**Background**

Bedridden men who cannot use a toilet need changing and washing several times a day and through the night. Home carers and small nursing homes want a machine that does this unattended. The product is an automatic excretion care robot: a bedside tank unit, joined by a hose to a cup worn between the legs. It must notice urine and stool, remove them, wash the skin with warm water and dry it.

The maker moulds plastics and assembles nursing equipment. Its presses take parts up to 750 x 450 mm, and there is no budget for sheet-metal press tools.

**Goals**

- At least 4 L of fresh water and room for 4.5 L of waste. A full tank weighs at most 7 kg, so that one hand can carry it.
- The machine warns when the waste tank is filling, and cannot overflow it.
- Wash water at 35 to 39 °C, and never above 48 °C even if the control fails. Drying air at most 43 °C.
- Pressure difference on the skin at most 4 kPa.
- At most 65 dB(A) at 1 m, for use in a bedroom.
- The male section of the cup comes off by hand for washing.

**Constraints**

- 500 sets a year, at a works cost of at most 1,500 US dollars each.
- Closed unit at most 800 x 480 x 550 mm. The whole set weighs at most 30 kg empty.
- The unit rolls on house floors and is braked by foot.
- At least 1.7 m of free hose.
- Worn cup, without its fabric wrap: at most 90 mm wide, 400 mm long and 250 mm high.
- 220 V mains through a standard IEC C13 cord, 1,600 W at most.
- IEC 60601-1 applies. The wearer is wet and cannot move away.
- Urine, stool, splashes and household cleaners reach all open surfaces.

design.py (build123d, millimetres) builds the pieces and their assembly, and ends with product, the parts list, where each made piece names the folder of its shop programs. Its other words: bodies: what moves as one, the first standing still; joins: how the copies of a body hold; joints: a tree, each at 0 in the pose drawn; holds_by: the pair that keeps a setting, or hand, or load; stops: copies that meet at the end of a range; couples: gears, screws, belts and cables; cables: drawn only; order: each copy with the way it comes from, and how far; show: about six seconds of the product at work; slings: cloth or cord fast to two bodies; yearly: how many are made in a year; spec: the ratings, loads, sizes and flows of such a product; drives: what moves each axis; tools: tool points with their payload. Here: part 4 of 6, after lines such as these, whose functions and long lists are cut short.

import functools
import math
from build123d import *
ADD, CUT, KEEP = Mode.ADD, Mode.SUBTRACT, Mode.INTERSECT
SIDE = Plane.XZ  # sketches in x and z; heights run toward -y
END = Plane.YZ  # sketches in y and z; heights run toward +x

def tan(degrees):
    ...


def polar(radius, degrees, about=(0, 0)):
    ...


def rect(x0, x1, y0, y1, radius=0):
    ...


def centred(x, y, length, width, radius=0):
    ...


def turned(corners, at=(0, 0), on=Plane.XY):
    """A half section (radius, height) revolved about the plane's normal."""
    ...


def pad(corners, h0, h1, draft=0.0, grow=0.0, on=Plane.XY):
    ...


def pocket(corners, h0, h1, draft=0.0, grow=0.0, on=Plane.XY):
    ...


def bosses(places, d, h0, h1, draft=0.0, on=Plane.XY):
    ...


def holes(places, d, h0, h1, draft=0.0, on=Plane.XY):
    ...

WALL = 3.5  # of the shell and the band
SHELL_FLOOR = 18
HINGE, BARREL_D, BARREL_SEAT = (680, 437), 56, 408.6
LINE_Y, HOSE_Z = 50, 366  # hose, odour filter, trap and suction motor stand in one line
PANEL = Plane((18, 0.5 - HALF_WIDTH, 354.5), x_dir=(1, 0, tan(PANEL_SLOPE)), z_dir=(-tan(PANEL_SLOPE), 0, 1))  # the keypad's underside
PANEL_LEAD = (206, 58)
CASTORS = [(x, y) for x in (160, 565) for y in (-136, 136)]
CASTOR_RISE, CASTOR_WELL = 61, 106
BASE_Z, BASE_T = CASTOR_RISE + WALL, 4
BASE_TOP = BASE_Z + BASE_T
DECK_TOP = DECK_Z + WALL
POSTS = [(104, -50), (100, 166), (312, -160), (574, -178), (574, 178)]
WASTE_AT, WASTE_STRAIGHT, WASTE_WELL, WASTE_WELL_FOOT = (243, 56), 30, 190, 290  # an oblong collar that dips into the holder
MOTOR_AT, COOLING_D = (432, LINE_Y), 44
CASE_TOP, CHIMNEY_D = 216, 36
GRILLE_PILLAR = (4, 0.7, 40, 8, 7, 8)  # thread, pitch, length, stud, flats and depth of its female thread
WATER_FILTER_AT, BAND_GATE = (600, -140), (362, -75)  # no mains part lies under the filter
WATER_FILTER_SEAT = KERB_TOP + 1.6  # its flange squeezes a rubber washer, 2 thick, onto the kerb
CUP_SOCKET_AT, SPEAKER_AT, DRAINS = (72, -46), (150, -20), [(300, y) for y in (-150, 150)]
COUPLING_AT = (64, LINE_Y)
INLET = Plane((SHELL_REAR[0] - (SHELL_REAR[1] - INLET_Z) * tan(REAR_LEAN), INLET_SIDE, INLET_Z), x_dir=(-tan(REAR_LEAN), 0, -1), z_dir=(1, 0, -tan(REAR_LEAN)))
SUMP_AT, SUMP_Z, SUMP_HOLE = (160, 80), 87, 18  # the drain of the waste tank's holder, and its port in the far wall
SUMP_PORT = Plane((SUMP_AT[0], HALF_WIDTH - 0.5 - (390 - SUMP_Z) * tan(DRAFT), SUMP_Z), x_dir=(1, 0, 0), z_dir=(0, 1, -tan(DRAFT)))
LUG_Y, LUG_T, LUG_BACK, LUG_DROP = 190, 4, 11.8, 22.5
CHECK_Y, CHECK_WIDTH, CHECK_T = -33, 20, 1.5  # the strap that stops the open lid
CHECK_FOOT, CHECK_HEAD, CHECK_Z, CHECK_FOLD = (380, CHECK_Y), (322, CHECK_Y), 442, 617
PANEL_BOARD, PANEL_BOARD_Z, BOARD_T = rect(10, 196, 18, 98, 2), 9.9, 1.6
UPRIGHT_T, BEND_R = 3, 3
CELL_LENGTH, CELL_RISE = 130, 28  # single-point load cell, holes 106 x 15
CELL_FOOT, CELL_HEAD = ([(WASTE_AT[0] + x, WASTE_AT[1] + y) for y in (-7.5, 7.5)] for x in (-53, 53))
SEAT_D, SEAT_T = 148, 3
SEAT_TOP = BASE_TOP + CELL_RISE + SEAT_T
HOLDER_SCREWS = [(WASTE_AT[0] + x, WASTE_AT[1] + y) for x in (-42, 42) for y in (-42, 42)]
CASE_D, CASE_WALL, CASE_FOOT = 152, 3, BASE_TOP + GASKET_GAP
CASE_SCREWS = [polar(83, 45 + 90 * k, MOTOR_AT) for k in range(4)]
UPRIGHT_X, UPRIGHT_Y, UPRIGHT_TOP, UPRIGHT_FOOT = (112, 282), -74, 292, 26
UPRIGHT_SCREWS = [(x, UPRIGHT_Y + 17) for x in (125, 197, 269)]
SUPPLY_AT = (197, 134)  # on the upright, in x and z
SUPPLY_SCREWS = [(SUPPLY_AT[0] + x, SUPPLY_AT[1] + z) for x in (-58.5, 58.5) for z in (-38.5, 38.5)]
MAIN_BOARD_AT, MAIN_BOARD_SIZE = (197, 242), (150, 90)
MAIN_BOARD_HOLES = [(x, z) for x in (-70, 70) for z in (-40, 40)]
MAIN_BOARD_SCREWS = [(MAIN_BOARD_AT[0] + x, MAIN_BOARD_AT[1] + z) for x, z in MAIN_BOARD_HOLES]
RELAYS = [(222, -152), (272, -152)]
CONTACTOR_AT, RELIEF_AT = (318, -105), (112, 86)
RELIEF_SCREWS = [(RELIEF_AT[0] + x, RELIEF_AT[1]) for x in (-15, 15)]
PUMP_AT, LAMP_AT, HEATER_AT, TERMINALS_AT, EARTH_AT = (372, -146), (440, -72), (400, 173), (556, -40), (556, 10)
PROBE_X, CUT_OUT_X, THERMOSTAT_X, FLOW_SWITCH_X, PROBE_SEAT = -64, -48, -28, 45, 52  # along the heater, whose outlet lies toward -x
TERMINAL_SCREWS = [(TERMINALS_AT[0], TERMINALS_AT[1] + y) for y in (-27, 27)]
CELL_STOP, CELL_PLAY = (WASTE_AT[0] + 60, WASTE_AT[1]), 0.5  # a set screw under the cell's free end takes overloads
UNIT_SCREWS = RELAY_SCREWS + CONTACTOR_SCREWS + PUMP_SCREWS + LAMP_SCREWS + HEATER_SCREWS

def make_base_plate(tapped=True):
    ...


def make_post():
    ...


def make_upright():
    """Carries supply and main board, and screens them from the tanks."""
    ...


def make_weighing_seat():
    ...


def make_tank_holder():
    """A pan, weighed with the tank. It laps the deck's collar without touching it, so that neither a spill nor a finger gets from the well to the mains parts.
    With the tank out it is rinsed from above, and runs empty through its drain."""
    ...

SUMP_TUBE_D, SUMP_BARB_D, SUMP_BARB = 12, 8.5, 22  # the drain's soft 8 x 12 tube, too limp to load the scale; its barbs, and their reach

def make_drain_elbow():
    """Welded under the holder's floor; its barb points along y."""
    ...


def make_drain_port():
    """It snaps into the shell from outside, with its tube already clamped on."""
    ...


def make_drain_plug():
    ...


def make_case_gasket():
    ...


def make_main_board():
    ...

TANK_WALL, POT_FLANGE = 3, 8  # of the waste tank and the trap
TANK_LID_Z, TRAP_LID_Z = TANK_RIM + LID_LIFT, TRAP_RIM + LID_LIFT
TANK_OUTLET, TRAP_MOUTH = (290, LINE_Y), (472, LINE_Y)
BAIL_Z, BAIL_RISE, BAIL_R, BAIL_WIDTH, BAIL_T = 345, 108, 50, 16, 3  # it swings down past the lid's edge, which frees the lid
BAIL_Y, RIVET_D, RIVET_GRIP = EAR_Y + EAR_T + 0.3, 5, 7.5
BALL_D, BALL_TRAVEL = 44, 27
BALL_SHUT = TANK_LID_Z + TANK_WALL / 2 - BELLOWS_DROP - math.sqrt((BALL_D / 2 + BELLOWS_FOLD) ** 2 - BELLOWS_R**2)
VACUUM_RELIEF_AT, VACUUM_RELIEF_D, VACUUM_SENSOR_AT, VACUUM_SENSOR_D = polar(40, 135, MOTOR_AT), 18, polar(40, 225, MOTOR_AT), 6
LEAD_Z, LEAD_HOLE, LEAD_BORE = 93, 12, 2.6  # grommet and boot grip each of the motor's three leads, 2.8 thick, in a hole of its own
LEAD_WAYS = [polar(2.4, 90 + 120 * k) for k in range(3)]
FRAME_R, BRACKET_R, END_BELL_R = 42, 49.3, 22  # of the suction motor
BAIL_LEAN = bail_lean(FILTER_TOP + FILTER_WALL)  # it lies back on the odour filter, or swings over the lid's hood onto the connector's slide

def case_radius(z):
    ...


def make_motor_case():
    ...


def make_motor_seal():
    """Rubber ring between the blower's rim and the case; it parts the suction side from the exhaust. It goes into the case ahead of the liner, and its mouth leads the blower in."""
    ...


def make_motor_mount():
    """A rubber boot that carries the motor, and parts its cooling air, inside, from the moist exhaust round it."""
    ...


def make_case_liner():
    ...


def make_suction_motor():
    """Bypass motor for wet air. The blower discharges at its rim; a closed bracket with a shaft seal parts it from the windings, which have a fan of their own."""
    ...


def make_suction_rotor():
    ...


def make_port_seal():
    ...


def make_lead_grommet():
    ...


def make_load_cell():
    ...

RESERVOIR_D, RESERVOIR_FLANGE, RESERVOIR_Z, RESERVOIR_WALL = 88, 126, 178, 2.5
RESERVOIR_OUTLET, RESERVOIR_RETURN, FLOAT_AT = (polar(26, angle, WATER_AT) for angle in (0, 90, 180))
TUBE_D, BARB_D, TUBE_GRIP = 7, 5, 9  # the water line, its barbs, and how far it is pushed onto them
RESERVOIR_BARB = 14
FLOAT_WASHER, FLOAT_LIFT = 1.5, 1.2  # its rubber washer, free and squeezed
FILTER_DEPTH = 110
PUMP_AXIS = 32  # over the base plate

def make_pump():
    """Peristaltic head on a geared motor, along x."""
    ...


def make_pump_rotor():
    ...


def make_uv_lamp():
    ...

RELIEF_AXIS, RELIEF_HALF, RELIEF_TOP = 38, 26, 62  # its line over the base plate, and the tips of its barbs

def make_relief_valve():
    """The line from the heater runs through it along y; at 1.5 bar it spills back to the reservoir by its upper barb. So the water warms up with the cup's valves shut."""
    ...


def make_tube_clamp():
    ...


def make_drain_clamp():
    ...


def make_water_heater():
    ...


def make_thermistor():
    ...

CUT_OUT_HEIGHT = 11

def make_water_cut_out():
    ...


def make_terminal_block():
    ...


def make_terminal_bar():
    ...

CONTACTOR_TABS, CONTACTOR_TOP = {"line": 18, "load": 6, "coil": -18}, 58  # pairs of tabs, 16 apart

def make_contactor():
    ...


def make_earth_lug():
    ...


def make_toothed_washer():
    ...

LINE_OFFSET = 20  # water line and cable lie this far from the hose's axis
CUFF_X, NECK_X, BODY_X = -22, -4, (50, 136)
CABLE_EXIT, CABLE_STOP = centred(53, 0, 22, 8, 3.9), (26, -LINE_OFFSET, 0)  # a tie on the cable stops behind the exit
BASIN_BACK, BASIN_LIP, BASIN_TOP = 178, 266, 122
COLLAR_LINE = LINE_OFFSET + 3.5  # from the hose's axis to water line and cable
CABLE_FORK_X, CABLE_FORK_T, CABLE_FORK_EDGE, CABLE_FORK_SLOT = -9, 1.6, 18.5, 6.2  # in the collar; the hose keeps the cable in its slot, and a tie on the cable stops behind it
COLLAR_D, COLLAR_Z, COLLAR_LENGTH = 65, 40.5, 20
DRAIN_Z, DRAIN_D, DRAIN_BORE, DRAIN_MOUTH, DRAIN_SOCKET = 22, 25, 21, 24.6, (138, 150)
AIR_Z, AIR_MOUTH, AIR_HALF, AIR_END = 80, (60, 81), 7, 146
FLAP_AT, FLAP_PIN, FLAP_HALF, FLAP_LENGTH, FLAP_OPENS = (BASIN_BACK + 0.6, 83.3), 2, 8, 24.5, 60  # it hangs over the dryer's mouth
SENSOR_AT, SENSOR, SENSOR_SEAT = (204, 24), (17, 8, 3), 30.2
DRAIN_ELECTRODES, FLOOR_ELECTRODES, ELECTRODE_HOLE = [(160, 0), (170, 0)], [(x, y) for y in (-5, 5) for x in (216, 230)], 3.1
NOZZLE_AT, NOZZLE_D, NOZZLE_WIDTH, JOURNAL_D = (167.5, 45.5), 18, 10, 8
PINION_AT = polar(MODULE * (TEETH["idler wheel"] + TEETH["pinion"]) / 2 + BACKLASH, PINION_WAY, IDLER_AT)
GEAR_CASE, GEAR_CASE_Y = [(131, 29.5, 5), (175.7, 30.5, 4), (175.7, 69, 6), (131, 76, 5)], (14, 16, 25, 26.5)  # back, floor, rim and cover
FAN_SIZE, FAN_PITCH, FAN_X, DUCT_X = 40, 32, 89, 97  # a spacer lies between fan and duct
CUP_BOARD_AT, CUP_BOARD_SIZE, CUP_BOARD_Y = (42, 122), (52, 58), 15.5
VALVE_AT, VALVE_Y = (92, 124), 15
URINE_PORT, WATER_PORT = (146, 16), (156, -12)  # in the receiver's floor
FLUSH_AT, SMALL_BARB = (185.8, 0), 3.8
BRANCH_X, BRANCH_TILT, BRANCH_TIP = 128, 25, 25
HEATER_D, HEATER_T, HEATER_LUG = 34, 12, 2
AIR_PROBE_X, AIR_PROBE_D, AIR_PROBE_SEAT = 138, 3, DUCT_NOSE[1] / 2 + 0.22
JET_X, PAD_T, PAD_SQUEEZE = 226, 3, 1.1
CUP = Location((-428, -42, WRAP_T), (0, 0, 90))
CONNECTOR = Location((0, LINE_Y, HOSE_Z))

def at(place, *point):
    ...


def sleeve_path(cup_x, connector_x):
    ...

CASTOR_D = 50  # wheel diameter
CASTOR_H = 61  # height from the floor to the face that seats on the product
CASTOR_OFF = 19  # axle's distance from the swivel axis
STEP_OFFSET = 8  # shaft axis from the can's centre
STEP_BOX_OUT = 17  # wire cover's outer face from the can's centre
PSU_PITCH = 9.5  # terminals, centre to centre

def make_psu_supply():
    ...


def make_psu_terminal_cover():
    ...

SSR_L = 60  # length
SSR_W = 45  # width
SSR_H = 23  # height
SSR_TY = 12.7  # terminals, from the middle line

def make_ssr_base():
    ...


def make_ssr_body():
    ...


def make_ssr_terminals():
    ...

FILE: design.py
def make_relay_cap():
    """It clips over the relay and covers its screws; the leads leave under its skirt."""
    plan = centred(0, 0, SSR_L - 1, SSR_W - 1, 2)
    with BuildPart() as cap:
        pad(plan, SSR_H - 2.5, SSR_H + 1, grow=1)
        pocket(plan, SSR_H - 2.5, SSR_H, grow=-0.02)
    return cap.part


INLET_W = 50  # overall width
INLET_H = 51.5  # overall height
INLET_CORE = 31  # width of the flange without its screw lugs
INLET_T = 3  # flange thickness
INLET_CUT_W = 27.5  # cut-out width
INLET_CUT_H = 47.5  # cut-out height
INLET_CUT_R = 2  # largest corner radius of the cut-out
INLET_SCREWS = [-20, 20]  # screws from the middle, along x; none if it snaps in
INLET_SCREW = 3.4  # screw hole, countersunk for M3
INLET_CLIPS = []  # sides with a snap, -1 and 1; none if it is screwed
INLET_PANEL = 5  # panel thickness (snap-in: exact, screwed: the most)
INLET_INLET_Y = -13.5  # middle of the inlet from the middle of the cut-out
INLET_FUSES = [(-6.2, 0.3), (6.2, 0.3)]  # middle of each fuse carrier, one in each pole
INLET_SWITCH_Y = 14  # middle of the switch
INLET_TILT = 9  # the rocker's tilt to either side
INLET_BEHIND = 24  # depth of the body behind the panel's outside
INLET_TAB = 4.8  # tab width, 0.8 thick
INLET_TAB_L = 8  # tab length


def make_inlet_inlet():
    floor = INLET_T - 16.5  # the pins stand on it
    with BuildPart() as inlet:
        with BuildSketch():
            RectangleRounded(INLET_CORE, INLET_H, 2)
            for x in INLET_SCREWS:
                with Locations((x, 0)):
                    Circle(INLET_W / 2 - abs(x))
            make_hull()
        extrude(amount=INLET_T)
        with BuildSketch():
            RectangleRounded(INLET_CUT_W - 0.4, INLET_CUT_H - 0.4, INLET_CUT_R + 0.3)
        extrude(amount=-INLET_BEHIND)
        with BuildSketch(Plane.XY.offset(INLET_T)):
            with Locations((0, INLET_INLET_Y)):
                Polygon((-12.3, -8.3), (12.3, -8.3), (12.3, 3.3), (7.3, 8.3), (-7.3, 8.3), (-12.3, 3.3), align=None)
        extrude(amount=-16.5, mode=Mode.SUBTRACT)
        with Locations((-7, INLET_INLET_Y - 2, floor - 0.5), (7, INLET_INLET_Y - 2, floor - 0.5), (0, INLET_INLET_Y + 2, floor - 0.5)):
            Box(2, 4, 15.5, align=(Align.CENTER, Align.CENTER, Align.MIN))
        with Locations((-7, INLET_INLET_Y - 2, -INLET_BEHIND), (7, INLET_INLET_Y - 2, -INLET_BEHIND), (0, INLET_INLET_Y + 2, -INLET_BEHIND), *[(x, INLET_SWITCH_Y + y, -INLET_BEHIND) for x in (-4, 4) for y in (-3.5, 3.5)]):
            Box(0.8, INLET_TAB, 2 * INLET_TAB_L)
        with Locations((0, INLET_SWITCH_Y, INLET_T)):
            Box(19.2, 13, 18, mode=Mode.SUBTRACT)  # the rocker's well
        for x in INLET_SCREWS:
            with Locations((x, 0, INLET_T)):
                CounterSinkHole(INLET_SCREW / 2, 3.2)
        for side in INLET_CLIPS:  # snaps that spring out behind the panel
            with BuildSketch(Plane.XZ):
                Polygon((side * (INLET_CUT_W / 2 - 0.5), -INLET_PANEL - 0.1), (side * (INLET_CUT_W / 2 + 1), -INLET_PANEL - 0.1), (side * (INLET_CUT_W / 2 - 0.5), -INLET_PANEL - 7), align=None)
            extrude(amount=4, both=True)
        for x, y in INLET_FUSES:
            with BuildSketch(Plane.XY.offset(INLET_T)):
                with Locations((x, y)):
                    Rectangle(11.6, 8)
                    Rectangle(10.6, 7, mode=Mode.SUBTRACT)
                with Locations((x, y - 3)):
                    Rectangle(5, 2)  # notch to pull the carrier out
            extrude(amount=-1.5, mode=Mode.SUBTRACT)
    return inlet.part


def make_inlet_rocker():
    with BuildPart() as rocker:
        with BuildSketch(Plane.XZ):
            Polygon((-8.8, 3.2), (0, 1.8), (8.8, 3.2), (8.2, -3), (-8.2, -3), align=None)
        extrude(amount=6.3, both=True)
    return rocker.part.moved(Location((0, INLET_SWITCH_Y, INLET_T - 1), (0, -INLET_TILT, 0)))


BOOT_Z = (-8, -54)


def make_inlet_boot():
    """It is pushed over the inlet's body, and is open only downward, where the leads leave."""
    plan = centred(0, 0, INLET_CUT_W - 0.6, INLET_CUT_H - 0.6, INLET_CUT_R + 0.2)
    with BuildPart() as boot:
        pad(plan, *BOOT_Z, grow=1.2)
        pocket(plan, BOOT_Z[0], BOOT_Z[1] + 1.2)
        pocket(rect(0, INLET_CUT_W, -INLET_CUT_H / 2 + 3, INLET_CUT_H / 2 - 3), -INLET_BEHIND - INLET_TAB_L - 4, BOOT_Z[1] + 1.2)
    return boot.part


SPEAKER_D = 40  # outside diameter
SPEAKER_H = 5.5  # depth over all
SPEAKER_RIM = 2.6  # width of the gasket on the rim
SPEAKER_RIM_H = 0.7  # gasket thickness

SPEAKER_TRAY = 3  # basket depth, rim to floor
SPEAKER_FLOOR = 32.6  # diameter of the basket's floor
SPEAKER_CUP = 17  # magnet cup diameter
SPEAKER_VENT = 3.5  # vents in the floor


def make_speaker_basket():
    a, b, g = SPEAKER_D / 2 - SPEAKER_RIM - 0.8, SPEAKER_FLOOR / 2, -SPEAKER_RIM_H
    with BuildPart() as basket:
        with BuildSketch(Plane.XZ):  # 0.5 mm sheet, pressed to a tray with a flat rim
            with BuildLine():
                Polyline((0, -SPEAKER_TRAY), (b, -SPEAKER_TRAY), (a, g), (SPEAKER_D / 2, g), (SPEAKER_D / 2, g - 0.5), (a + 0.5, g - 0.5), (b + 0.4, -SPEAKER_TRAY - 0.5), (0, -SPEAKER_TRAY - 0.5), close=True)
            make_face()
        revolve(axis=Axis.Z)
        with PolarLocations((SPEAKER_CUP + SPEAKER_FLOOR) / 4, 6):
            Cylinder(SPEAKER_VENT / 2, 100, mode=Mode.SUBTRACT)
        with Locations((0, 0, -SPEAKER_H)):
            Cylinder(SPEAKER_CUP / 2, SPEAKER_H - SPEAKER_TRAY, align=(Align.CENTER, Align.CENTER, Align.MIN))  # the magnet in its cup
        fillet(basket.edges().group_by(Axis.Z)[0], 0.5)
    return basket.part


def make_speaker_cone():
    a, g, c = SPEAKER_D / 2 - SPEAKER_RIM, -SPEAKER_RIM_H, SPEAKER_CUP * 0.36
    roll, low = 0.07 * SPEAKER_D, -SPEAKER_TRAY + 0.6
    with BuildPart() as cone:
        with BuildSketch(Plane.XZ):  # rim, roll, cone and dome: one curve drawn twice, 0.25 mm apart
            with BuildLine():
                for up in (0, 0.25):
                    Line((a - 0.02, g + up), (a - 0.8, g + up))
                    ThreePointArc((a - 0.8, g + up), (a - 0.8 - roll / 2, g + up + 0.1 * roll), (a - 0.8 - roll, g + up))
                    Line((a - 0.8 - roll, g + up), (c, low + up))
                    ThreePointArc((c, low + up), (c / 2, low + up + 0.19 * c), (0, low + up + 0.25 * c))
                Line((a - 0.02, g), (a - 0.02, g + 0.25))
                Line((0, low + 0.25 * c), (0, low + 0.25 * c + 0.25))
            make_face()
        revolve(axis=Axis.Z)
    return cone.part


def make_speaker_gasket():
    with BuildPart() as gasket:
        Cylinder(SPEAKER_D / 2, SPEAKER_RIM_H, align=(Align.CENTER, Align.CENTER, Align.MAX))
        Cylinder(SPEAKER_D / 2 - SPEAKER_RIM, SPEAKER_RIM_H, align=(Align.CENTER, Align.CENTER, Align.MAX), mode=Mode.SUBTRACT)
    return gasket.part


SOCKET_RING = 7  # pins on the circle
SOCKET_MID = 1  # pins in the middle, 0 or 1
SOCKET_PC = 7.6  # pins' circle
SOCKET_PIND = 1  # pin diameter
SOCKET_THREAD = 16  # thread, pitch 1 mm
SOCKET_FRONT = 11.5  # from the panel's back to the front end
SOCKET_FLANGE = 19  # flange diameter
SOCKET_FT = 2.5  # flange thickness
SOCKET_REAR = 16  # diameter behind the flange
SOCKET_BACK = 7.5  # from the panel's back to the insert's end
SOCKET_CUP = 4.5  # length of the solder cups
SOCKET_L = 23.5  # length overall
SOCKET_INSIDE = 13.2  # bore for the plug
SOCKET_NUT = 18  # nut across flats
SOCKET_NUTT = 2  # nut thickness


def make_socket_shell():
    with BuildPart() as shell:
        with BuildSketch(Plane.XY.offset(-SOCKET_BACK)):
            Circle(SOCKET_REAR / 2)
        extrude(amount=SOCKET_BACK)
        with BuildSketch(Plane.XY.offset(-SOCKET_FT)):
            Circle(SOCKET_FLANGE / 2)
        extrude(amount=SOCKET_FT)
        with BuildSketch():
            Circle(SOCKET_THREAD / 2)
        extrude(amount=SOCKET_FRONT)
        chamfer(shell.faces().sort_by(Axis.Z)[-1].edges(), 0.4)
        Cylinder(SOCKET_INSIDE / 2, 3 * SOCKET_L, mode=Mode.SUBTRACT)
        with Locations((0, SOCKET_INSIDE / 2, 0)):  # the slot for the plug's key
            Box(2.2, 1.2, SOCKET_FRONT + 1, align=(Align.CENTER, Align.CENTER, Align.MIN), mode=Mode.SUBTRACT)
    return shell.part


def make_socket_insert():
    with BuildPart() as insert:
        with Locations((0, 0, -SOCKET_BACK)):
            Cylinder(SOCKET_INSIDE / 2 + 0.02, SOCKET_BACK + 1, align=(Align.CENTER, Align.CENTER, Align.MIN))
        with PolarLocations(SOCKET_PC / 2, SOCKET_RING, start_angle=90 + 180 / SOCKET_RING):
            Cylinder(SOCKET_PIND / 2 + 0.03, 3 * SOCKET_L, mode=Mode.SUBTRACT)
        if SOCKET_MID:
            Cylinder(SOCKET_PIND / 2 + 0.03, 3 * SOCKET_L, mode=Mode.SUBTRACT)
    return insert.part


def make_socket_pins():
    with BuildPart() as pins:
        with BuildSketch(Plane.XY.offset(-SOCKET_BACK - SOCKET_CUP)) as ends:
            with PolarLocations(SOCKET_PC / 2, SOCKET_RING, start_angle=90 + 180 / SOCKET_RING):
                Circle(SOCKET_PIND / 2)
            if SOCKET_MID:
                Circle(SOCKET_PIND / 2)
        extrude(amount=SOCKET_L - 2)
        chamfer(pins.faces().group_by(Axis.Z)[-1].edges(), 0.2 * SOCKET_PIND)
        with BuildSketch(Plane.XY.offset(-SOCKET_BACK - SOCKET_CUP)):  # hollow ends for the solder
            with PolarLocations(SOCKET_PC / 2, SOCKET_RING, start_angle=90 + 180 / SOCKET_RING):
                Circle(0.32 * SOCKET_PIND)
            if SOCKET_MID:
                Circle(0.32 * SOCKET_PIND)
        extrude(amount=SOCKET_CUP - 0.5, mode=Mode.SUBTRACT)
    return pins.part


def make_socket_nut():
    with BuildPart() as nut:
        with BuildSketch(Plane.XY.offset(2)):
            RegularPolygon(SOCKET_NUT / 2, 6, major_radius=False)
            Circle(SOCKET_THREAD / 2 + 0.04, mode=Mode.SUBTRACT)
        extrude(amount=SOCKET_NUTT)
    return nut.part


PLUG_RING = 7  # contacts on the circle
PLUG_MID = 1  # contacts in the middle, 0 or 1
PLUG_PC = 7.6  # contacts' circle
PLUG_PIND = 1  # pin diameter of the socket
PLUG_THREAD = 16  # ring thread, pitch 1 mm
PLUG_RINGD = 19  # ring diameter
PLUG_RINGZ = 3.5  # from the front end to the ring
PLUG_STOP = 10.5  # from the front end to the socket's end, plugged in
PLUG_SLEEVE = 12.9  # diameter that enters the socket
PLUG_BODY = 17  # body diameter
PLUG_L = 39  # length without cable
PLUG_CABLE = 7  # thickest cable


def make_plug_body():
    back = PLUG_STOP + 3.7
    with BuildPart() as body:
        Cylinder(PLUG_SLEEVE / 2, back, align=(Align.CENTER, Align.CENTER, Align.MIN))
        with Locations((0, 0, PLUG_STOP + 0.2)):  # keeps the ring on
            Cylinder(PLUG_SLEEVE / 2 + 0.7, 1.3, align=(Align.CENTER, Align.CENTER, Align.MIN))
        with Locations((0, PLUG_SLEEVE / 2 - 0.2, 0)):  # the key
            Box(1.8, 0.9, PLUG_STOP, align=(Align.CENTER, Align.CENTER, Align.MIN))
        with BuildSketch(Plane.XZ):
            Polygon((0, back), (PLUG_BODY / 2, back), (PLUG_BODY / 2, PLUG_L - 11), (PLUG_CABLE / 2 + 2, PLUG_L - 8), (PLUG_CABLE / 2 + 2, PLUG_L), (0, PLUG_L), align=None)
        revolve(axis=Axis.Z)
        with Locations((0, 0, PLUG_L - 3.5)):  # the cable clamp: two ears, drawn together by two screws
            Box(PLUG_BODY, 5, 5)
            Box(PLUG_BODY + 1, 1.2, 8, mode=Mode.SUBTRACT)
        with Locations(*[Location((s * (PLUG_BODY / 2 - 1.6), -2.5, PLUG_L - 3.5), (90, 0, 0)) for s in (-1, 1)]):
            Cylinder(1.5, 1.2, align=(Align.CENTER, Align.CENTER, Align.MIN))
        with Locations(*[(s * (PLUG_BODY / 2 - 1.6), -3.7, PLUG_L - 3.5) for s in (-1, 1)]):
            Box(3, 1.2, 0.6, mode=Mode.SUBTRACT)
        Cylinder(PLUG_CABLE / 2, 3 * PLUG_L, mode=Mode.SUBTRACT)
        Cylinder(PLUG_SLEEVE / 2 - 0.7, back, align=(Align.CENTER, Align.CENTER, Align.MIN), mode=Mode.SUBTRACT)
    return body.part


def make_plug_ring():
    with BuildPart() as ring:
        with BuildSketch(Plane.XY.offset(PLUG_RINGZ)):
            Circle(PLUG_RINGD / 2)
            with PolarLocations(PLUG_RINGD / 2, 30):  # the grip
                Rectangle(0.7, 0.8, mode=Mode.SUBTRACT)
        extrude(amount=PLUG_STOP + 3.6 - PLUG_RINGZ)
        Cylinder(PLUG_THREAD / 2 + 0.04, PLUG_STOP + 1.6, align=(Align.CENTER, Align.CENTER, Align.MIN), mode=Mode.SUBTRACT)
        Cylinder(PLUG_SLEEVE / 2 + 0.1, 3 * PLUG_L, mode=Mode.SUBTRACT)
    return ring.part


def make_plug_insert():
    with BuildPart() as insert:
        with BuildSketch(Plane.XY.offset(0.4)):
            Circle(PLUG_SLEEVE / 2 - 0.73)
            with PolarLocations(PLUG_PC / 2, PLUG_RING, start_angle=90 + 180 / PLUG_RING):
                Circle(PLUG_PIND / 2 + 0.38, mode=Mode.SUBTRACT)
            if PLUG_MID:
                Circle(PLUG_PIND / 2 + 0.38, mode=Mode.SUBTRACT)
        extrude(amount=PLUG_STOP + 2)
    return insert.part


def make_plug_contacts():
    with BuildPart() as contacts:
        for size, mode, depth in ((PLUG_PIND / 2 + 0.35, Mode.ADD, PLUG_STOP + 2), (PLUG_PIND / 2 + 0.03, Mode.SUBTRACT, PLUG_STOP)):
            with BuildSketch(Plane.XY.offset(0.6)):
                with PolarLocations(PLUG_PC / 2, PLUG_RING, start_angle=90 + 180 / PLUG_RING):
                    Circle(size)
                if PLUG_MID:
                    Circle(size)
            extrude(amount=depth, mode=mode)
    return contacts.part


CABLE_TIE_BUNDLE = 6  # diameter of the cup's cable
CABLE_TIE_W = 2.5  # strap width
CABLE_TIE_T = 1  # strap thickness
CABLE_TIE_HEAD_L = 5  # head length, along the strap
CABLE_TIE_HEAD_W = 4.7  # width over all, across the head
CABLE_TIE_HEAD_H = 3.6  # head height, outward from the bundle
CUP_CABLE_STOP = (CABLE_FORK_X + (CABLE_FORK_T + CABLE_TIE_HEAD_W) / 2 + 0.15, -COLLAR_LINE, COLLAR_Z)  # its head lies against the fork


def make_cable_tie():
    r = CABLE_TIE_BUNDLE / 2
    with BuildPart() as tie:
        with Locations((-r - CABLE_TIE_T / 2, 0, -r - CABLE_TIE_HEAD_H / 2)):
            Box(CABLE_TIE_HEAD_L, CABLE_TIE_HEAD_W, CABLE_TIE_HEAD_H)
            fillet(tie.edges().filter_by(Axis.Z), CABLE_TIE_HEAD_L / 5)
            fillet(tie.faces().sort_by(Axis.Z)[0].edges(), CABLE_TIE_T / 3)
            Box(CABLE_TIE_T * 2, CABLE_TIE_W + 0.6, CABLE_TIE_HEAD_H, mode=Mode.SUBTRACT)  # the slot for the tail
            Box(CABLE_TIE_T, CABLE_TIE_W, CABLE_TIE_HEAD_H)  # the tail, cut flush
        with BuildSketch(Plane.XZ):  # the strap leaves the head sideways and comes back down into it
            Circle(r + CABLE_TIE_T)
            with Locations((-(r + CABLE_TIE_T) / 2, -(r + CABLE_TIE_T) / 2)):
                Rectangle(r + CABLE_TIE_T, r + CABLE_TIE_T)
            Circle(r, mode=Mode.SUBTRACT)
            with Locations((-r / 2, -r / 2)):
                Rectangle(r, r, mode=Mode.SUBTRACT)
        extrude(amount=CABLE_TIE_W / 2, both=True)
    return tie.part


# ================================================================ standard parts
SCREW_HEADS = {2.2: (4.2, 1.8), 2.9: (5.5, 2.4), 3: (5.6, 2.4), 4: (8, 3.1), 4.2: (8, 3.5), 5: (9.5, 3.7)}


@functools.cache
def pan_screw(d, length):
    """ISO 7045, or a thread-forming screw with a point where d is not whole."""
    head, high = SCREW_HEADS[d]
    tip = [(0.39 * d, -length), (d / 2, 0.12 * d - length)] if d == int(d) else [(0.1 * d, -length), (d / 2, 0.8 * d - length)]
    with BuildPart() as screw:
        add(turned([(0, -length), *tip, (d / 2, 0), (head / 2, 0), (head / 2, high, 0.55 * high), (0, high)]))
        for size in ((0.5 * head, 0.12 * head), (0.12 * head, 0.5 * head)):
            pocket(centred(0, 0, *size), high, 0.4 * high)
    return screw.part


def make_inlet_screw():
    """ISO 10642 M3 x 10; the lid's lugs have the same."""
    with BuildPart() as screw:
        add(turned([(0, -10), (1.2, -10), (1.5, -9.7), (1.5, -1.86), (3.36, 0), (0, 0)]))
        with BuildSketch():
            RegularPolygon(1, 6, major_radius=False)
        extrude(amount=-1.3, mode=CUT)
    return screw.part


def make_rivet():
    """Solid, as set."""
    with BuildPart() as rivet:
        head = [(RIVET_D / 2, 0), (4.37, 0), (4.37, 3, 2.9), (0, 3)]
        add(turned(head + [(c[0], -RIVET_GRIP - c[1], *c[2:]) for c in reversed(head)]))
    return rivet.part


@functools.cache
def hex_nut(d, flats, high):
    with BuildPart() as nut:
        with BuildSketch():
            RegularPolygon(flats / 2, 6, major_radius=False)
            Circle(d / 2, mode=CUT)
        extrude(amount=high)
    return nut.part


@functools.cache
def washer(bore, d, high):
    with BuildPart() as ring:
        bosses([(0, 0)], d, 0, high)
        holes([(0, 0)], bore, 0, high)
    return ring.part


@functools.cache
def set_screw(d, length):
    """ISO 4026."""
    with BuildPart() as screw:
        add(turned([(0, -length), (0.39 * d, -length), (d / 2, 0.12 * d - length), (d / 2, 0), (0, 0)]))
        pocket([polar(d / 4 / math.cos(math.radians(30)), 60 * k) for k in range(6)], 0, -0.39 * length)
    return screw.part


STANDOFF_M = 3  # both threads, major diameter
STANDOFF_PITCH = 0.5  # thread pitch
STANDOFF_L = 8  # length of the hexagon, the height that it gives
STANDOFF_STUD = 6  # stud length
STANDOFF_AF = 5.5  # width across flats
STANDOFF_DEPTH = 6  # female thread depth


def hexagon_standoff(m, pitch, length, stud, flats, depth):
    up, down = (Align.CENTER, Align.CENTER, Align.MIN), (Align.CENTER, Align.CENTER, Align.MAX)
    with BuildPart() as standoff:
        Cylinder(0.59 * flats, length, align=up)
        chamfer(standoff.edges().filter_by(GeomType.CIRCLE), 0.08 * flats)  # turned ends, which cut the hexagon's corners
        with BuildSketch():
            RegularPolygon(flats / 2, 6, major_radius=False, rotation=30)
        extrude(amount=length, mode=Mode.INTERSECT)
        with Locations((0, 0, length)):
            Cylinder(m / 2, depth, align=down, mode=Mode.SUBTRACT)  # female thread, at its major diameter
        Cylinder(m / 2 - 0.65 * pitch, 1.5 * pitch, align=down)  # undercut
        with Locations((0, 0, -1.5 * pitch)):
            Cylinder(m / 2, stud - 1.5 * pitch, align=down)  # stud
        chamfer(standoff.edges().group_by(Axis.Z)[0], 0.6 * pitch)
    return standoff.part


def make_standoff():
    return hexagon_standoff(STANDOFF_M, STANDOFF_PITCH, STANDOFF_L, STANDOFF_STUD, STANDOFF_AF, STANDOFF_DEPTH)


def make_grille_pillar():
    return hexagon_standoff(*GRILLE_PILLAR)


@functools.cache
def o_ring(bore, cord):
    with BuildPart() as ring:
        Torus((bore + cord) / 2, cord / 2)
    return ring.part


# ================================================================ places
FLIP = Rot(180, 0, 0)
TO_FAR = Rot(-90, 0, 0)  # z along +y
CUP_SIDE, CUP_END, CONNECTOR_END = CUP * SIDE.location, CUP * END.location, CONNECTOR * END.location
MAIN_BOARD = SIDE.location * Pos(*MAIN_BOARD_AT, STANDOFF_L - UPRIGHT_Y)
CUP_BOARD = CUP_SIDE * Pos(*CUP_BOARD_AT, -CUP_BOARD_Y - BOARD_T)
KEY_BOARD = PANEL.location * Pos(0, 0, PANEL_BOARD_Z)
SUPPLY = SIDE.location * Pos(*SUPPLY_AT, -UPRIGHT_Y)
RELAY_PLACES = [Pos(x, y, BASE_TOP) * Rot(0, 0, 90) for x, y in RELAYS]
CASTOR_PLACES = [Pos(x, y, CASTOR_RISE) for x, y in CASTORS]
AXLE = (CASTOR_OFF, 0, CASTOR_D / 2 - CASTOR_H)
WHEEL_PLACES = [place * Pos(AXLE) * Rot(0, 0, angle) * Pos(-Vector(AXLE)) for place in CASTOR_PLACES for angle in (0, 180)]
PIVOTS = [SIDE.location * Pos(*HINGE) * turn * Pos(0, 0, LUG_Y) for turn in (Location(), FLIP)]
CUP_SOCKET = Pos(*CUP_SOCKET_AT, DECK_TOP - 2)
CUP_PLUG = CUP_SOCKET * Pos(0, 0, 1)
CORD_PLUG = INLET.location * Pos(0, INLET_INLET_Y, INLET_T)
SPEAKER = Pos(*SPEAKER_AT, SHELL_FLOOR + WALL) * FLIP
CHECK_ENDS = [Pos(*CHECK_FOOT, DECK_TOP + CHECK_T), Pos(*CHECK_HEAD, CHECK_Z - CHECK_T) * FLIP]
MAINS_PLUG = Pos(530, -420, 18) * TO_FAR
NOZZLE = CUP_SIDE * Pos(*NOZZLE_AT)
STEPPER = CUP_SIDE * Pos(*PINION_AT, GEAR_CASE_Y[0]) * Rot(0, 0, -90)
DRYER_FAN = CUP * Pos(FAN_X, 0, AIR_Z) * Rot(0, -90, 0)
PIPE = CUP * Pos(0, 0, DRAIN_Z) * Rot(-BRANCH_TILT, 0, 0)
LUG_PLACES = [Pos(*EARTH_AT, BASE_TOP + k) * Rot(0, 0, angle) for k, angle in enumerate((90, 180, -90, -135))]
BAIL = Pos(*WASTE_AT, BAIL_Z) * Rot(0, BAIL_LEAN, 0)
BALL = Pos(*TANK_OUTLET, BALL_SHUT - BALL_TRAVEL)
FLAP = CUP * Pos(FLAP_AT[0], 0, FLAP_AT[1])
ELBOW = NOZZLE * Rot(0, 0, -60) * FLIP * Pos(0, 0, 20)


def heads(places, h, on=Location(), below=False):
    """Screws whose heads bear at height h."""
    return [on * Pos(x, y, h) * (FLIP if below else Location()) for x, y in places]


# ================================================================ cables and tubes
MAIN_PLUGS = {"supply": (48, -35), "cup": (-17, -37), "motor relay": (-36, -37), "heater relay": (-49, -37), "contactor": (-60, -37), "lamp": (67, -22), "pump": (67, -5), "float": (67, 7),
              "thermistor": (67, 20), "flow switch": (57, 37), "vacuum": (45, 37), "cut-out": (31, 37), "panel": (14, 37), "speaker": (-67, 22), "load cell": (-64, -10)}
CUP_PLUGS = {"hose": (-6, -23.5), "heater": (-17, -13), "stepper": (-7, 23), "valves": (10, 23), "fan": (21, 12), "thermistor": (21, 4), "sensors": (-21, 8)}
PANEL_PLUG = (189, 58)
XH_PITCH, PH_PITCH = 2.5, 2  # JST XH and PH
MAIN_WAYS = {name: (pitch, ways) for pitch, names in ((XH_PITCH, ("heater relay", "cut-out", "flow switch", "pump", "thermistor", "panel", "cup")),
                                                      (PH_PITCH, ("float", "vacuum", "contactor", "load cell", "motor relay", "lamp", "speaker")))
             for ways, name in enumerate(names, 2)}  # no two plugs on the main board share both pitch and ways, so each fits its own header only
INTERLOCKS = "cut-out", "flow switch"  # their two cores lie in the outer ways
BROWN, BLUE, EARTH, RED, BLACK, GREY, CLEAR = "brown plastic", "blue plastic", "#8fb31d plastic", "red plastic", "black plastic", "grey plastic", "#e8eef0 plastic"


def lead(d, finish, *corners, on=Location()):
    """A cable through corners, each rounded to four diameters or as far as its legs allow."""
    points = [at(on, *corner) for corner in corners]
    runs = [b - a for a, b in zip(points, points[1:])]
    legs = [0, *(4 * d * tan(a.get_angle(b) / 2) for a, b in zip(runs, runs[1:])), 0]
    shares = [min(1, run.length / max(a + b, 0.01)) for run, a, b in zip(runs, legs, legs[1:])]
    marks = [(points[0], runs[0])]
    for k in range(1, len(points) - 1):
        leg = legs[k] * min(shares[k - 1 : k + 1])
        before, after = runs[k - 1].normalized(), runs[k].normalized()
        marks += [(points[k] - before * leg, before), (points[k] + after * leg, after)]
    marks.append((points[-1], runs[-1]))
    marks = [mark for mark, following in zip(marks, marks[1:]) if (following[0] - mark[0]).length > 0.5] + marks[-1:]
    return {"d": d, "finish": finish, "through": [["frame", [round(v, 2) for v in point], [round(v, 3) for v in run.normalized()]] for point, run in marks]}


def in_sleeve(first, last, count=60):
    """Corners beside the waste hose; first and last are degrees round it from its top, at the cup and at the connector."""
    loop, up, frames = sleeve_path(-COLLAR_LENGTH - 1, CUFF_X - 1), Vector(0, 0, 1), []
    for k in range(count + 1):
        ahead = loop % (k / count)
        up = (up - ahead * up.dot(ahead)).normalized()
        frames.append((loop @ (k / count), up, ahead.cross(up)))
    turn = last - first + math.degrees(math.atan2(frames[-1][2].Z, up.Z))
    return [point + up * a + right * b for k, (point, up, right) in enumerate(frames) for a, b in [polar(COLLAR_LINE, first + turn * k / count)]]


def supply_terminal(k, x):
    """From under the supply's terminal cover out to x."""
    point = at(SUPPLY, 74.2, -12.25 + (k - 3) * PSU_PITCH, 18.6)
    return point, (x, point.Y, point.Z)


def contactor_tab(pair, x, y, z):
    """From a tab of the contactor up to height z; y parts two leads on one tab."""
    point = CONTACTOR_AT[0] + x, CONTACTOR_AT[1] + CONTACTOR_TABS[pair] + y
    return (*point, BASE_TOP + CONTACTOR_TOP), (*point, z)


def mains_leads():
    def inlet(x, y, z=0):
        return at(INLET.location, x, y, -INLET_BEHIND - INLET_TAB_L - z)

    def boot(x, y, z):
        """From a tab of the inlet, z behind it, and down out of the boot."""
        return inlet(x, y), inlet(x, y, z), inlet(30, y, z)

    def block(x, y, z):
        """Down into the terminal block from height z."""
        return (TERMINALS_AT[0] + x, TERMINALS_AT[1] + y, z), (TERMINALS_AT[0] + x, TERMINALS_AT[1] + y, BASE_TOP + 14)

    def lug(k):
        return at(LUG_PLACES[k], 0, -30, 2.2), at(LUG_PLACES[k], 0, -18, 2.2)

    def supply(k, y):
        """Round the upright's end into the lane y, between UV lamp and motor case."""
        point, out = supply_terminal(k, 292)
        return point, out, (292, -62, point.Z), (325, -62, point.Z), (350, y, point.Z)

    def relay(k, side, z):
        """Out under the relay's cap, and up to height z."""
        x, y, level = point = at(RELAY_PLACES[k], -24.3, side * SSR_TY, 17.8)
        return point, (x, y - 17, level), (x, y - 17, z)

    def heater(y, x):
        return (x, HEATER_AT[1] + y, BASE_TOP + 18), (HEATER_AT[0] + 85, HEATER_AT[1] + y, BASE_TOP + 18)

    def motor(k):
        """In through the grommet and the boot."""
        y, z = LINE_Y + LEAD_WAYS[k][0], LEAD_Z + LEAD_WAYS[k][1]
        return (MOTOR_AT[0] + 92, y, z), (MOTOR_AT[0] + FRAME_R, y, z)

    return [
        lead(8, "black rubber", at(CORD_PLUG, 32, 0, 10), at(CORD_PLUG, 62, 0, 10), (640, -60, 4), (634, -125, 4), (600, -190, 4), (582, -262, 4), (530, -305, 18), at(MAINS_PLUG, 0, 0, 48)),
        *[lead(2.8, finish, inlet(7 * x, -15.5), inlet(7 * x, -15.5, 12), inlet(4 * x, 10.5, 12), inlet(4 * x, 10.5)) for x, finish in ((-1, BROWN), (1, BLUE))],
        lead(2.8, BROWN, *boot(-4, 17.5, 17), *block(5, -15, 102)),
        lead(2.8, BLUE, *boot(4, 17.5, 10), *block(5, 15, 101)),
        lead(2.8, EARTH, *boot(0, -11.5, 17), (578, -55, 96), (594, -20, 88), (598, 10, 76), *lug(0)),
        lead(2.8, BROWN, *supply(0, -51), (520, -51, 93), (534, -55, 102), *block(-5, -15, 102)),
        lead(2.8, BLUE, *supply(1, -46), (520, -46, 103), *block(-5, 5, 103)),
        lead(2.8, EARTH, *supply(2, -32), (500, -32, 112), (512, 10, 84), *lug(2)),
        lead(2.8, BROWN, *contactor_tab("line", -8, 0, 146), (345, -51, 122), (520, -51, 116), *block(-5, -5, 116)),
        lead(2.8, BLUE, *contactor_tab("line", 8, 0, 140), (356, -46, 127), (520, -46, 122), *block(-5, 15, 112)),
        lead(2.8, BROWN, *contactor_tab("load", -8, -1.5, 146), (296, -150, 140), *relay(1, -1, 132)[::-1]),
        lead(2.8, BROWN, *contactor_tab("load", -8, 1.5, 156), (280, -150, 152), *relay(0, -1, 140)[::-1]),
        lead(2.8, BROWN, *relay(1, 1, 110), (296, -146, 110), (341, -144, 110), (341, -75, 108), (365, -40, 108), (505, -38, 108), (528, 24, 102), *motor(1)),
        lead(2.8, BLUE, *contactor_tab("load", 8, 1.5, 146), (368, -40, 133), (508, -37, 128), (536, 30, 116), *motor(0)),
        lead(2.8, EARTH, *lug(3)[::-1], (540, 52, 84), *motor(2)),
        lead(2.8, BROWN, *relay(0, 1, 118), (296, -141, 118), (341, -139, 118), (341, -80, 116), (370, -35, 118), (500, -33, 118), (520, 20, 122), (520, 135, 112), *heater(-9, 520)),
        lead(2.8, BLUE, *contactor_tab("load", 8, -1.5, 156), (372, -35, 139), (502, -32, 135), (526, 20, 130), (532, 135, 112), *heater(9, 534)),
        lead(2.8, EARTH, *lug(1)[::-1], (540, 54, 76), (527, 90, 82), (527, 135, 87), *heater(0, 527)),
    ]


def control_leads():
    """Those that go to the deck hang in loops, so that it can be lifted 250 to plug them in."""

    def board(name, y, x=0, z=0):
        point = at(MAIN_BOARD, MAIN_PLUGS[name][0] + x, MAIN_PLUGS[name][1] + z, BOARD_T)
        return point, (point.X, y, point.Z)

    def core(name, side):
        """From a plug's middle to one of its two cores, which lie in the middle ways, or in an interlock's outer ones."""
        pitch, ways = MAIN_WAYS[name]
        return side * pitch / 2 * (ways - 1 if name in INTERLOCKS else 1)

    def feed(side, k, x, y, z):
        """From the mouth of the board's screw terminal to the supply's terminal k."""
        mouth = at(MAIN_BOARD, MAIN_PLUGS["supply"][0] + 2.54 * side, MAIN_PLUGS["supply"][1] - 4.6, BOARD_T + 4)
        point, out = supply_terminal(k, x)
        return mouth, (mouth.X, mouth.Y, 189), (mouth.X + 8, y, 189), (x, y, z), (x, point.Y, z - 12), out, point

    def relay(k, side):
        x, y, level = point = at(RELAY_PLACES[k], 24.3, side * SSR_TY, 17.1)
        return (x, y + 13, 110), (x, y + 13, level), point

    def to_heater(name, y, lane, x, top, s):
        """Over the motor case, clear of the tank's holder."""
        pin = (core(name, s), 0) if name in INTERLOCKS else (0, core(name, s))
        return *board(name, y + s, *pin), (305, y + s, 250 + s), (lane - 32, -52, 222 + s), (lane + s, 0, 222), (lane + s, 110, 222), *[(HEATER_AT[0] + x + s, HEATER_AT[1], z) for z in (170, BASE_TOP + top)]

    return [
        lead(2.8, RED, *feed(-1, 6, 286, -120, 180)),
        lead(2.8, BLACK, *feed(1, 3, 291, -114, 189)),
        *[lead(1.4, finish, *board(name, -127, -core(name, side)), *relay(k, side)) for k, name in enumerate(("heater relay", "motor relay")) for side, finish in ((1, BLACK), (-1, RED))],
        *[lead(1.4, finish, *board("contactor", -136 - side, core("contactor", side)), (230, -136 - side, 170), *contactor_tab("coil", 8 * side, 0, 166)[::-1]) for side, finish in ((1, BLACK), (-1, RED))],
        lead(3.5, BLACK, *board("pump", -116), (325, -118, 195), (350, -104, 135), (385, -104, 110), (482, -106, 100), (482, -146, 100.5), (PUMP_AT[0] + 84, PUMP_AT[1], BASE_TOP + PUMP_AXIS)),
        lead(3.5, BLACK, *board("lamp", -108), (318, -108, 195), (354, -88, 140), (356, -72, 90.5), (LAMP_AT[0] - 55, LAMP_AT[1], BASE_TOP + 22)),
        *[lead(1.4, GREY, *board("float", -122 + s, 0, s), (300, -180 + s, 250), (345, -180 + s, 200), (378, -130 + s, 146), (FLOAT_AT[0], FLOAT_AT[1] + s, 152),
               (FLOAT_AT[0], FLOAT_AT[1] + s, RESERVOIR_Z + FLOAT_LIFT - 10)) for s in (-1, 1)],
        *[lead(1.4, GREY, *to_heater("thermistor", -104, 356, PROBE_X, PROBE_SEAT + 6, s)) for s in (-1, 1)],
        *[lead(1.4, RED, *to_heater("cut-out", -116, 362, CUT_OUT_X, PROBE_SEAT + CUT_OUT_HEIGHT, s)) for s in (-1, 1)],
        *[lead(1.4, GREY, *to_heater("flow switch", -100, 368, FLOW_SWITCH_X, PROBE_SEAT + 2, s)) for s in (-1, 1)],
        lead(3, GREY, *board("vacuum", -110), (312, -110, 262), (330, -60, 218), (380, -12, 224), (VACUUM_SENSOR_AT[0] - 24, VACUUM_SENSOR_AT[1], CASE_TOP + 8),
             (VACUUM_SENSOR_AT[0] - 8, VACUUM_SENSOR_AT[1], CASE_TOP + 8)),
        lead(4, GREY, *board("panel", -150), (170, -165, 190), (215, -178, 170), (240, -160, 290), at(KEY_BOARD, *PANEL_LEAD, -40), at(KEY_BOARD, *PANEL_LEAD, BOARD_T + 4), at(KEY_BOARD, *PANEL_PLUG, BOARD_T + 4)),
        lead(6, BLACK, *board("cup", -148), (125, -160, 110), (80, -110, 110), (*CUP_SOCKET_AT, 230), at(CUP_SOCKET, 0, 0, -SOCKET_BACK - SOCKET_CUP)),
        *[lead(1.4, GREY, *board("speaker", -102, 0, s), (88, -102, 255 + s), (84, -30 + s, 130), (67, -30 + s, 85), (67, -30 + s, 60), (86, -25 + s, 45),
               *[(SPEAKER_AT[0], SPEAKER_AT[1] + 4 * s, z) for z in (45, SHELL_FLOOR + WALL + SPEAKER_H)]) for s in (-1, 1)],
        lead(3.5, BLACK, *board("load cell", -118), (94, -118, 200), (90, -20, 110), (135, WASTE_AT[1], 80), (WASTE_AT[0] - CELL_LENGTH / 2, WASTE_AT[1], 80)),
    ]


def tip(point, *out, on=Location()):
    """The tip of a barb, with z along it."""
    return on * Plane(point, z_dir=out).location


PUMP_IN, PUMP_OUT = (tip((PUMP_AT[0] - 9, PUMP_AT[1] + y, BASE_TOP + PUMP_AXIS + 38), 0, 0, 1) for y in (-15, 15))
LAMP_IN, LAMP_OUT = (tip((LAMP_AT[0] + x, LAMP_AT[1], BASE_TOP + 50), 0, 0, 1) for x in (-42, 42))
RELIEF_IN, RELIEF_OUT = (tip((RELIEF_AT[0], RELIEF_AT[1] + side * RELIEF_HALF, BASE_TOP + RELIEF_AXIS), 0, side, 0) for side in (1, -1))
RELIEF_BACK = tip((*RELIEF_AT, BASE_TOP + RELIEF_TOP), 0, 0, 1)
RESERVOIR_OUT, RESERVOIR_IN = (tip((*place, RESERVOIR_Z - RESERVOIR_BARB), 0, 0, -1) for place in (RESERVOIR_OUTLET, RESERVOIR_RETURN))
FILTER_IN, FILTER_OUT = (tip((WATER_FILTER_AT[0], WATER_FILTER_AT[1] + y, WATER_FILTER_SEAT - FILTER_DEPTH - 12), 0, 0, -1) for y in (-11, 11))
SUMP_OUT, SUMP_IN = tip((SUMP_AT[0], SUMP_AT[1] + SUMP_BARB, SUMP_Z), 0, 1, 0), tip((0, 0, -SUMP_BARB), 0, 0, -1, on=SUMP_PORT.location)
HEATER_IN, HEATER_OUT = tip((HEATER_AT[0] + 90, HEATER_AT[1], BASE_TOP + 38), 1, 0, 0), tip((HEATER_AT[0] - 86, HEATER_AT[1], BASE_TOP + 27), -1, 0, 0)
SOCKET_IN, PLUG_OUT = tip((*COUPLING_AT, DECK_TOP - 34), 0, 0, -1), tip((COUPLING_AT[0] - 16, 0, -LINE_OFFSET - 1), -1, 0, 0, on=CONNECTOR)
VALVES_IN = tip((VALVE_AT[0] - 22, 9, VALVE_AT[1] - 7), -1, 0, 0, on=CUP)
CLAMPED = [(PUMP_IN, "Pump-1"), (PUMP_OUT, "Pump-1"), (LAMP_IN, "UV lamp-1"), (LAMP_OUT, "UV lamp-1"), (HEATER_IN, "Water heater-1"), (HEATER_OUT, "Water heater-1"),
           (RELIEF_IN, "Relief valve-1"), (RELIEF_OUT, "Relief valve-1"), (RELIEF_BACK, "Relief valve-1"), (RESERVOIR_OUT, "Reservoir barb-1"), (RESERVOIR_IN, "Reservoir barb-2"),
           (FILTER_IN, "Water filter case-1"), (FILTER_OUT, "Water filter case-1"), (SOCKET_IN, "Water socket-1"), (PLUG_OUT, "Water plug-1"), (VALVES_IN, "Valve block-1")]  # every end from the tank to the cup's valves


def water_tubes():
    """Those that join deck and chassis hang in loops, as the leads do."""

    def leaves(barb_tip, run):
        return at(barb_tip, 0, 0, -TUBE_GRIP), at(barb_tip, 0, 0, run)

    def meets(barb_tip, run):
        return leaves(barb_tip, run)[::-1]

    return [
        lead(TUBE_D, CLEAR, *leaves(RESERVOIR_OUT, 30), (530, -140, 134), (562, -151, 168), *meets(FILTER_IN, 34)),
        lead(TUBE_D, CLEAR, *leaves(FILTER_OUT, 80), (500, -186, 112), (495, -186, 198), (415, -186, 198), *meets(PUMP_IN, 55)),
        lead(TUBE_D, CLEAR, *leaves(PUMP_OUT, 28), *meets(LAMP_IN, 46)),
        lead(TUBE_D, CLEAR, *leaves(LAMP_OUT, 32), (518, -10, 152), (545, 100, 140), *meets(HEATER_IN, 55)),
        lead(TUBE_D, CLEAR, *leaves(HEATER_OUT, 22), (255, 188, 114), (165, 188, 114), *meets(RELIEF_IN, 45)),
        lead(TUBE_D, CLEAR, *leaves(RELIEF_BACK, 36), (135, 188, 170), (330, 188, 196), (520, 130, 205), (522, -10, 175), (470, -52, 134), *meets(RESERVOIR_IN, 30)),
        lead(TUBE_D, CLEAR, *leaves(RELIEF_OUT, 80), (116, -10, 230), (112, 130, 230), (74, 125, 176), *meets(SOCKET_IN, 104)),
        lead(SUMP_TUBE_D, CLEAR, at(SUMP_OUT, 0, 0, -TUBE_GRIP), at(SUMP_IN, 0, 0, -TUBE_GRIP)),
        lead(TUBE_D, CLEAR, *leaves(VALVES_IN, 22), at(CUP, 47, 3, 82), at(CUP, 22, 0, 64), *in_sleeve(0, 180), at(CONNECTOR, 0, 0, -LINE_OFFSET), *meets(PLUG_OUT, 10)[1:]),
        lead(5, CLEAR, *[at(CUP, *c) for c in ((114, 9, 131), (130, 9, 131), (129, 21, 104), (136, 22.5, 94))], at(ELBOW, -26, 0, 3.5), at(ELBOW, -13, 0, 3.5)),
        lead(5, CLEAR, (114, 9, 117), (126, 9, 117), (133, -12, 109.5), (WATER_PORT[0] - 11, WATER_PORT[1], BASIN_TOP - 12.5), on=CUP),
        lead(5, CLEAR, (*WATER_PORT, 131), (*WATER_PORT, 148), (FLUSH_AT[0], -3.6, 148), (FLUSH_AT[0], -3.6, 131), on=CUP),
        lead(5, CLEAR, (FLUSH_AT[0], 3.6, 131), (FLUSH_AT[0], 3.6, 134), (180, 3, 160), (180, 0, 208.5), (JET_X - 15, 0, 208.5), on=CUP),
        lead(9, CLEAR, at(CUP, *URINE_PORT, BASIN_TOP - 20), at(CUP, *URINE_PORT, 93), at(PIPE, BRANCH_X, 0, BRANCH_TIP + 14), at(PIPE, BRANCH_X, 0, BRANCH_TIP)),
    ]

def cup_leads():
    def board(name, y, shift=0, rise=0):
        x, z = CUP_BOARD_AT[0] + CUP_PLUGS[name][0] + shift, CUP_BOARD_AT[1] + CUP_PLUGS[name][1] + rise
        return (x, CUP_BOARD_Y, z), (x, y, z)

    plug = at(CUP_PLUG, 0, 0, PLUG_L)
    return [
        lead(6, BLACK, *[at(CUP, *c) for c in (*board("hose", -16), (28, -23.5, 44), (2, -23.5, COLLAR_Z), CUP_CABLE_STOP)], *in_sleeve(-90, 90), at(CONNECTOR, 0, -LINE_OFFSET, 0), at(CONNECTOR, *CABLE_STOP), at(CONNECTOR, 48, -LINE_OFFSET - 1, 0),
             at(CONNECTOR, 64, -48, 0), (plug.X, plug.Y + 18, plug.Z + 28), plug + (0, 0, 16), plug),
        *[lead(1.1, finish, *board("stepper", -20, 2.5 * k), (40 + 1.2 * k, -20, 52 + 1.2 * k), (90, -8, 52 + 1.2 * k), (PINION_AT[0] - STEP_OFFSET - STEP_BOX_OUT, -5, PINION_AT[1] + 1.2 * k), on=CUP)
          for k, finish in enumerate((BLUE, "pink plastic", "yellow plastic", "orange plastic", RED), -2)],
        *[lead(1.2, finish, *board("fan", -21 - side, 0, side * XH_PITCH / 2), (73, -21 - side, 108 + side), (FAN_X - 5 + 2 * side, -16, 108 + side), (FAN_X - 5 + 2 * side, -10, 100), on=CUP)
          for side, finish in ((-1, BLACK), (1, RED))],
        *[lead(2, finish, *board("heater", -10, 2 * side), (60, -10, 108), (DUCT_X + 2, side, 108), (DUCT_X + 2, side, AIR_Z + HEATER_D / 2 + HEATER_LUG), on=CUP) for side, finish in ((1, BLACK), (-1, RED))],
        *[lead(1, GREY, *board("thermistor", -2 - side, 0, side), (68, 3 - side, 105), (AIR_PROBE_X, -side, 104), (AIR_PROBE_X, -side, AIR_Z + AIR_PROBE_SEAT + 3), on=CUP) for side in (-1, 1)],
        *[lead(2, GREY, *board("valves", -22, side), (VALVE_AT[0] + 7 * side, -22, 146), (VALVE_AT[0] + 7 * side, -10, 144), (VALVE_AT[0] + 7 * side, -10, VALVE_AT[1] + 6.5), on=CUP) for side in (-1, 1)],
        *[lead(2.4, GREY, *board("sensors", -6, side), (20, 10 * side, 80), (50, 26 * side, 44), (120, 32 * side, 33), (170, 32.4 * side, 29), (SENSOR_AT[0] - 10, 32.4 * side, SENSOR_AT[1]), on=CUP) for side in (-1, 1)],
        *[lead(1.2, BLACK, *board("sensors", -12), (20, -22, 70), (60, -24, 12), (145, -16, 8), (x - 7, -12, 8), (x - 7, y, 8), (x - 1.5, y, 8.2), on=CUP) for x, y in DRAIN_ELECTRODES + FLOOR_ELECTRODES],
    ]


if __name__ == "__main__":
    assembly = Compound(children=[
        Pos(0, 0, BASE_Z) * make_base_plate(),  # Base plate-1
        *[Pos(x, y, BASE_TOP) * make_post() for x, y in POSTS],  # Post
        *[place * pan_screw(5, 12) for place in heads(POSTS, BASE_Z, below=True)],  # Post screw
        Pos(*WASTE_AT, BASE_TOP) * make_load_cell(),  # Load cell-1
        *[place * pan_screw(5, 12) for place in heads(CELL_FOOT, BASE_Z, below=True)],  # Cell screw
        Pos(*CELL_STOP, BASE_TOP + 3 - CELL_PLAY - 8) * FLIP * set_screw(4, 8),  # Overload screw-1
        Pos(0, 0, BASE_TOP + CELL_RISE) * make_weighing_seat(),  # Weighing seat-1
        *[place * pan_screw(5, 12) for place in heads(CELL_HEAD, SEAT_TOP)],  # Seat screw
        Location() * make_tank_holder(),  # Tank holder-1
        *[place * pan_screw(2.9, 9.5) for place in heads(HOLDER_SCREWS, SEAT_TOP - SEAT_T, below=True)],  # Holder screw
        Pos(*SUMP_AT, SEAT_TOP) * make_drain_elbow(),  # Drain elbow-1
        SUMP_PORT.location * make_drain_port(),  # Drain port-1
        SUMP_PORT.location * make_drain_plug(),  # Drain plug-1
        *[place * Pos(0, 0, -TUBE_GRIP / 2) * make_drain_clamp() for place in (SUMP_OUT, SUMP_IN)],  # Drain clamp
        Location() * make_upright(),  # Upright-1
        *[place * pan_screw(4, 8) for place in heads(UPRIGHT_SCREWS, BASE_TOP + UPRIGHT_T)],  # Upright screw
        SUPPLY * make_psu_supply(),  # Power supply-1
        SUPPLY * make_psu_terminal_cover(),  # Supply cover-1
        *[place * washer(3.2, 7, 0.5) for place in heads(SUPPLY_SCREWS, -UPRIGHT_Y - UPRIGHT_T, SIDE.location, True)],  # Supply washer
        *[place * pan_screw(3, 5) for place in heads(SUPPLY_SCREWS, -UPRIGHT_Y - UPRIGHT_T - 0.5, SIDE.location, True)],  # Supply screw
        *[place * make_standoff() for place in heads(MAIN_BOARD_SCREWS, -UPRIGHT_Y, SIDE.location)],  # Standoff
        MAIN_BOARD * make_main_board(),  # Main board-1
        *[place * pan_screw(3, 6) for place in heads(MAIN_BOARD_HOLES, BOARD_T, MAIN_BOARD)],  # Main board screw
        *[place * make_ssr_base() for place in RELAY_PLACES],  # Relay base
        *[place * make_ssr_body() for place in RELAY_PLACES],  # Relay body
        *[place * make_ssr_terminals() for place in RELAY_PLACES],  # Relay terminals
        *[place * make_relay_cap() for place in RELAY_PLACES],  # Relay cap
        Pos(*CONTACTOR_AT, BASE_TOP) * make_contactor(),  # Contactor-1
        Pos(*PUMP_AT, BASE_TOP) * make_pump(),  # Pump-1
        Pos(*PUMP_AT, BASE_TOP) * make_pump_rotor(),  # Pump rotor-1
        Pos(*LAMP_AT, BASE_TOP) * make_uv_lamp(),  # UV lamp-1
        Pos(*RELIEF_AT, BASE_TOP) * make_relief_valve(),  # Relief valve-1
        *[place * pan_screw(4, 8) for place in heads(RELIEF_SCREWS, BASE_TOP + 4)],  # Relief valve screw
        *[place * Pos(0, 0, -TUBE_GRIP / 2) * make_tube_clamp() for place, _ in CLAMPED],  # Tube clamp
        Pos(*HEATER_AT, BASE_TOP) * make_water_heater(),  # Water heater-1
        Pos(*HEATER_AT, BASE_TOP) * Pos(PROBE_X, 0, PROBE_SEAT) * make_thermistor(),  # Thermistor-1
        Pos(*HEATER_AT, BASE_TOP) * Pos(CUT_OUT_X, 0, PROBE_SEAT) * make_water_cut_out(),  # Water cut-out-1
        Pos(*TERMINALS_AT, BASE_TOP) * make_terminal_block(),  # Terminal block-1
        *[Pos(*TERMINALS_AT, BASE_TOP) * Pos(0, y) * make_terminal_bar() for y in (-10, 10)],  # Terminal bar
        *[place * pan_screw(4, 8) for place in heads(TERMINAL_SCREWS, BASE_TOP + 4)],  # Terminal block screw
        *[place * make_earth_lug() for place in LUG_PLACES],  # Earth lug
        *[place * pan_screw(4, 8) for place in heads(UNIT_SCREWS, BASE_TOP + 3)],  # Chassis screw
        Pos(*EARTH_AT, BASE_TOP + 4) * make_toothed_washer(),  # Toothed washer-1
        Pos(*EARTH_AT, BASE_TOP + 4.5) * pan_screw(4, 10),  # Earth screw-1
        Location() * make_motor_mount(),  # Motor mount-1
        Pos(*MOTOR_AT) * make_suction_motor(),  # Suction motor-1
        Pos(*MOTOR_AT) * make_suction_rotor(),  # Suction rotor-1
        Pos(*MOTOR_AT) * make_motor_seal(),  # Motor seal-1
        Location() * make_motor_case(),  # Motor case-1
        Pos(*MOTOR_AT) * make_case_liner(),  # Case liner-1
        END.location * Pos(LINE_Y, LEAD_Z, MOTOR_AT[0] + case_radius(LEAD_Z) - CASE_WALL / 2) * make_lead_grommet(),  # Lead grommet-1
        Pos(*MOTOR_AT, BASE_TOP) * make_case_gasket(),  # Case gasket-1
        *[place * pan_screw(4, 10) for place in heads(CASE_SCREWS, CASE_FOOT + CASE_WALL)],  # Case screw
        Pos(*MOTOR_AT, CASE_TOP - CASE_WALL / 2) * make_port_seal(),  # Port seal-1
        Pos(*TRAP_MOUTH, TRAP_LID_Z + TANK_WALL / 2) * make_port_seal(),  # Port seal-2
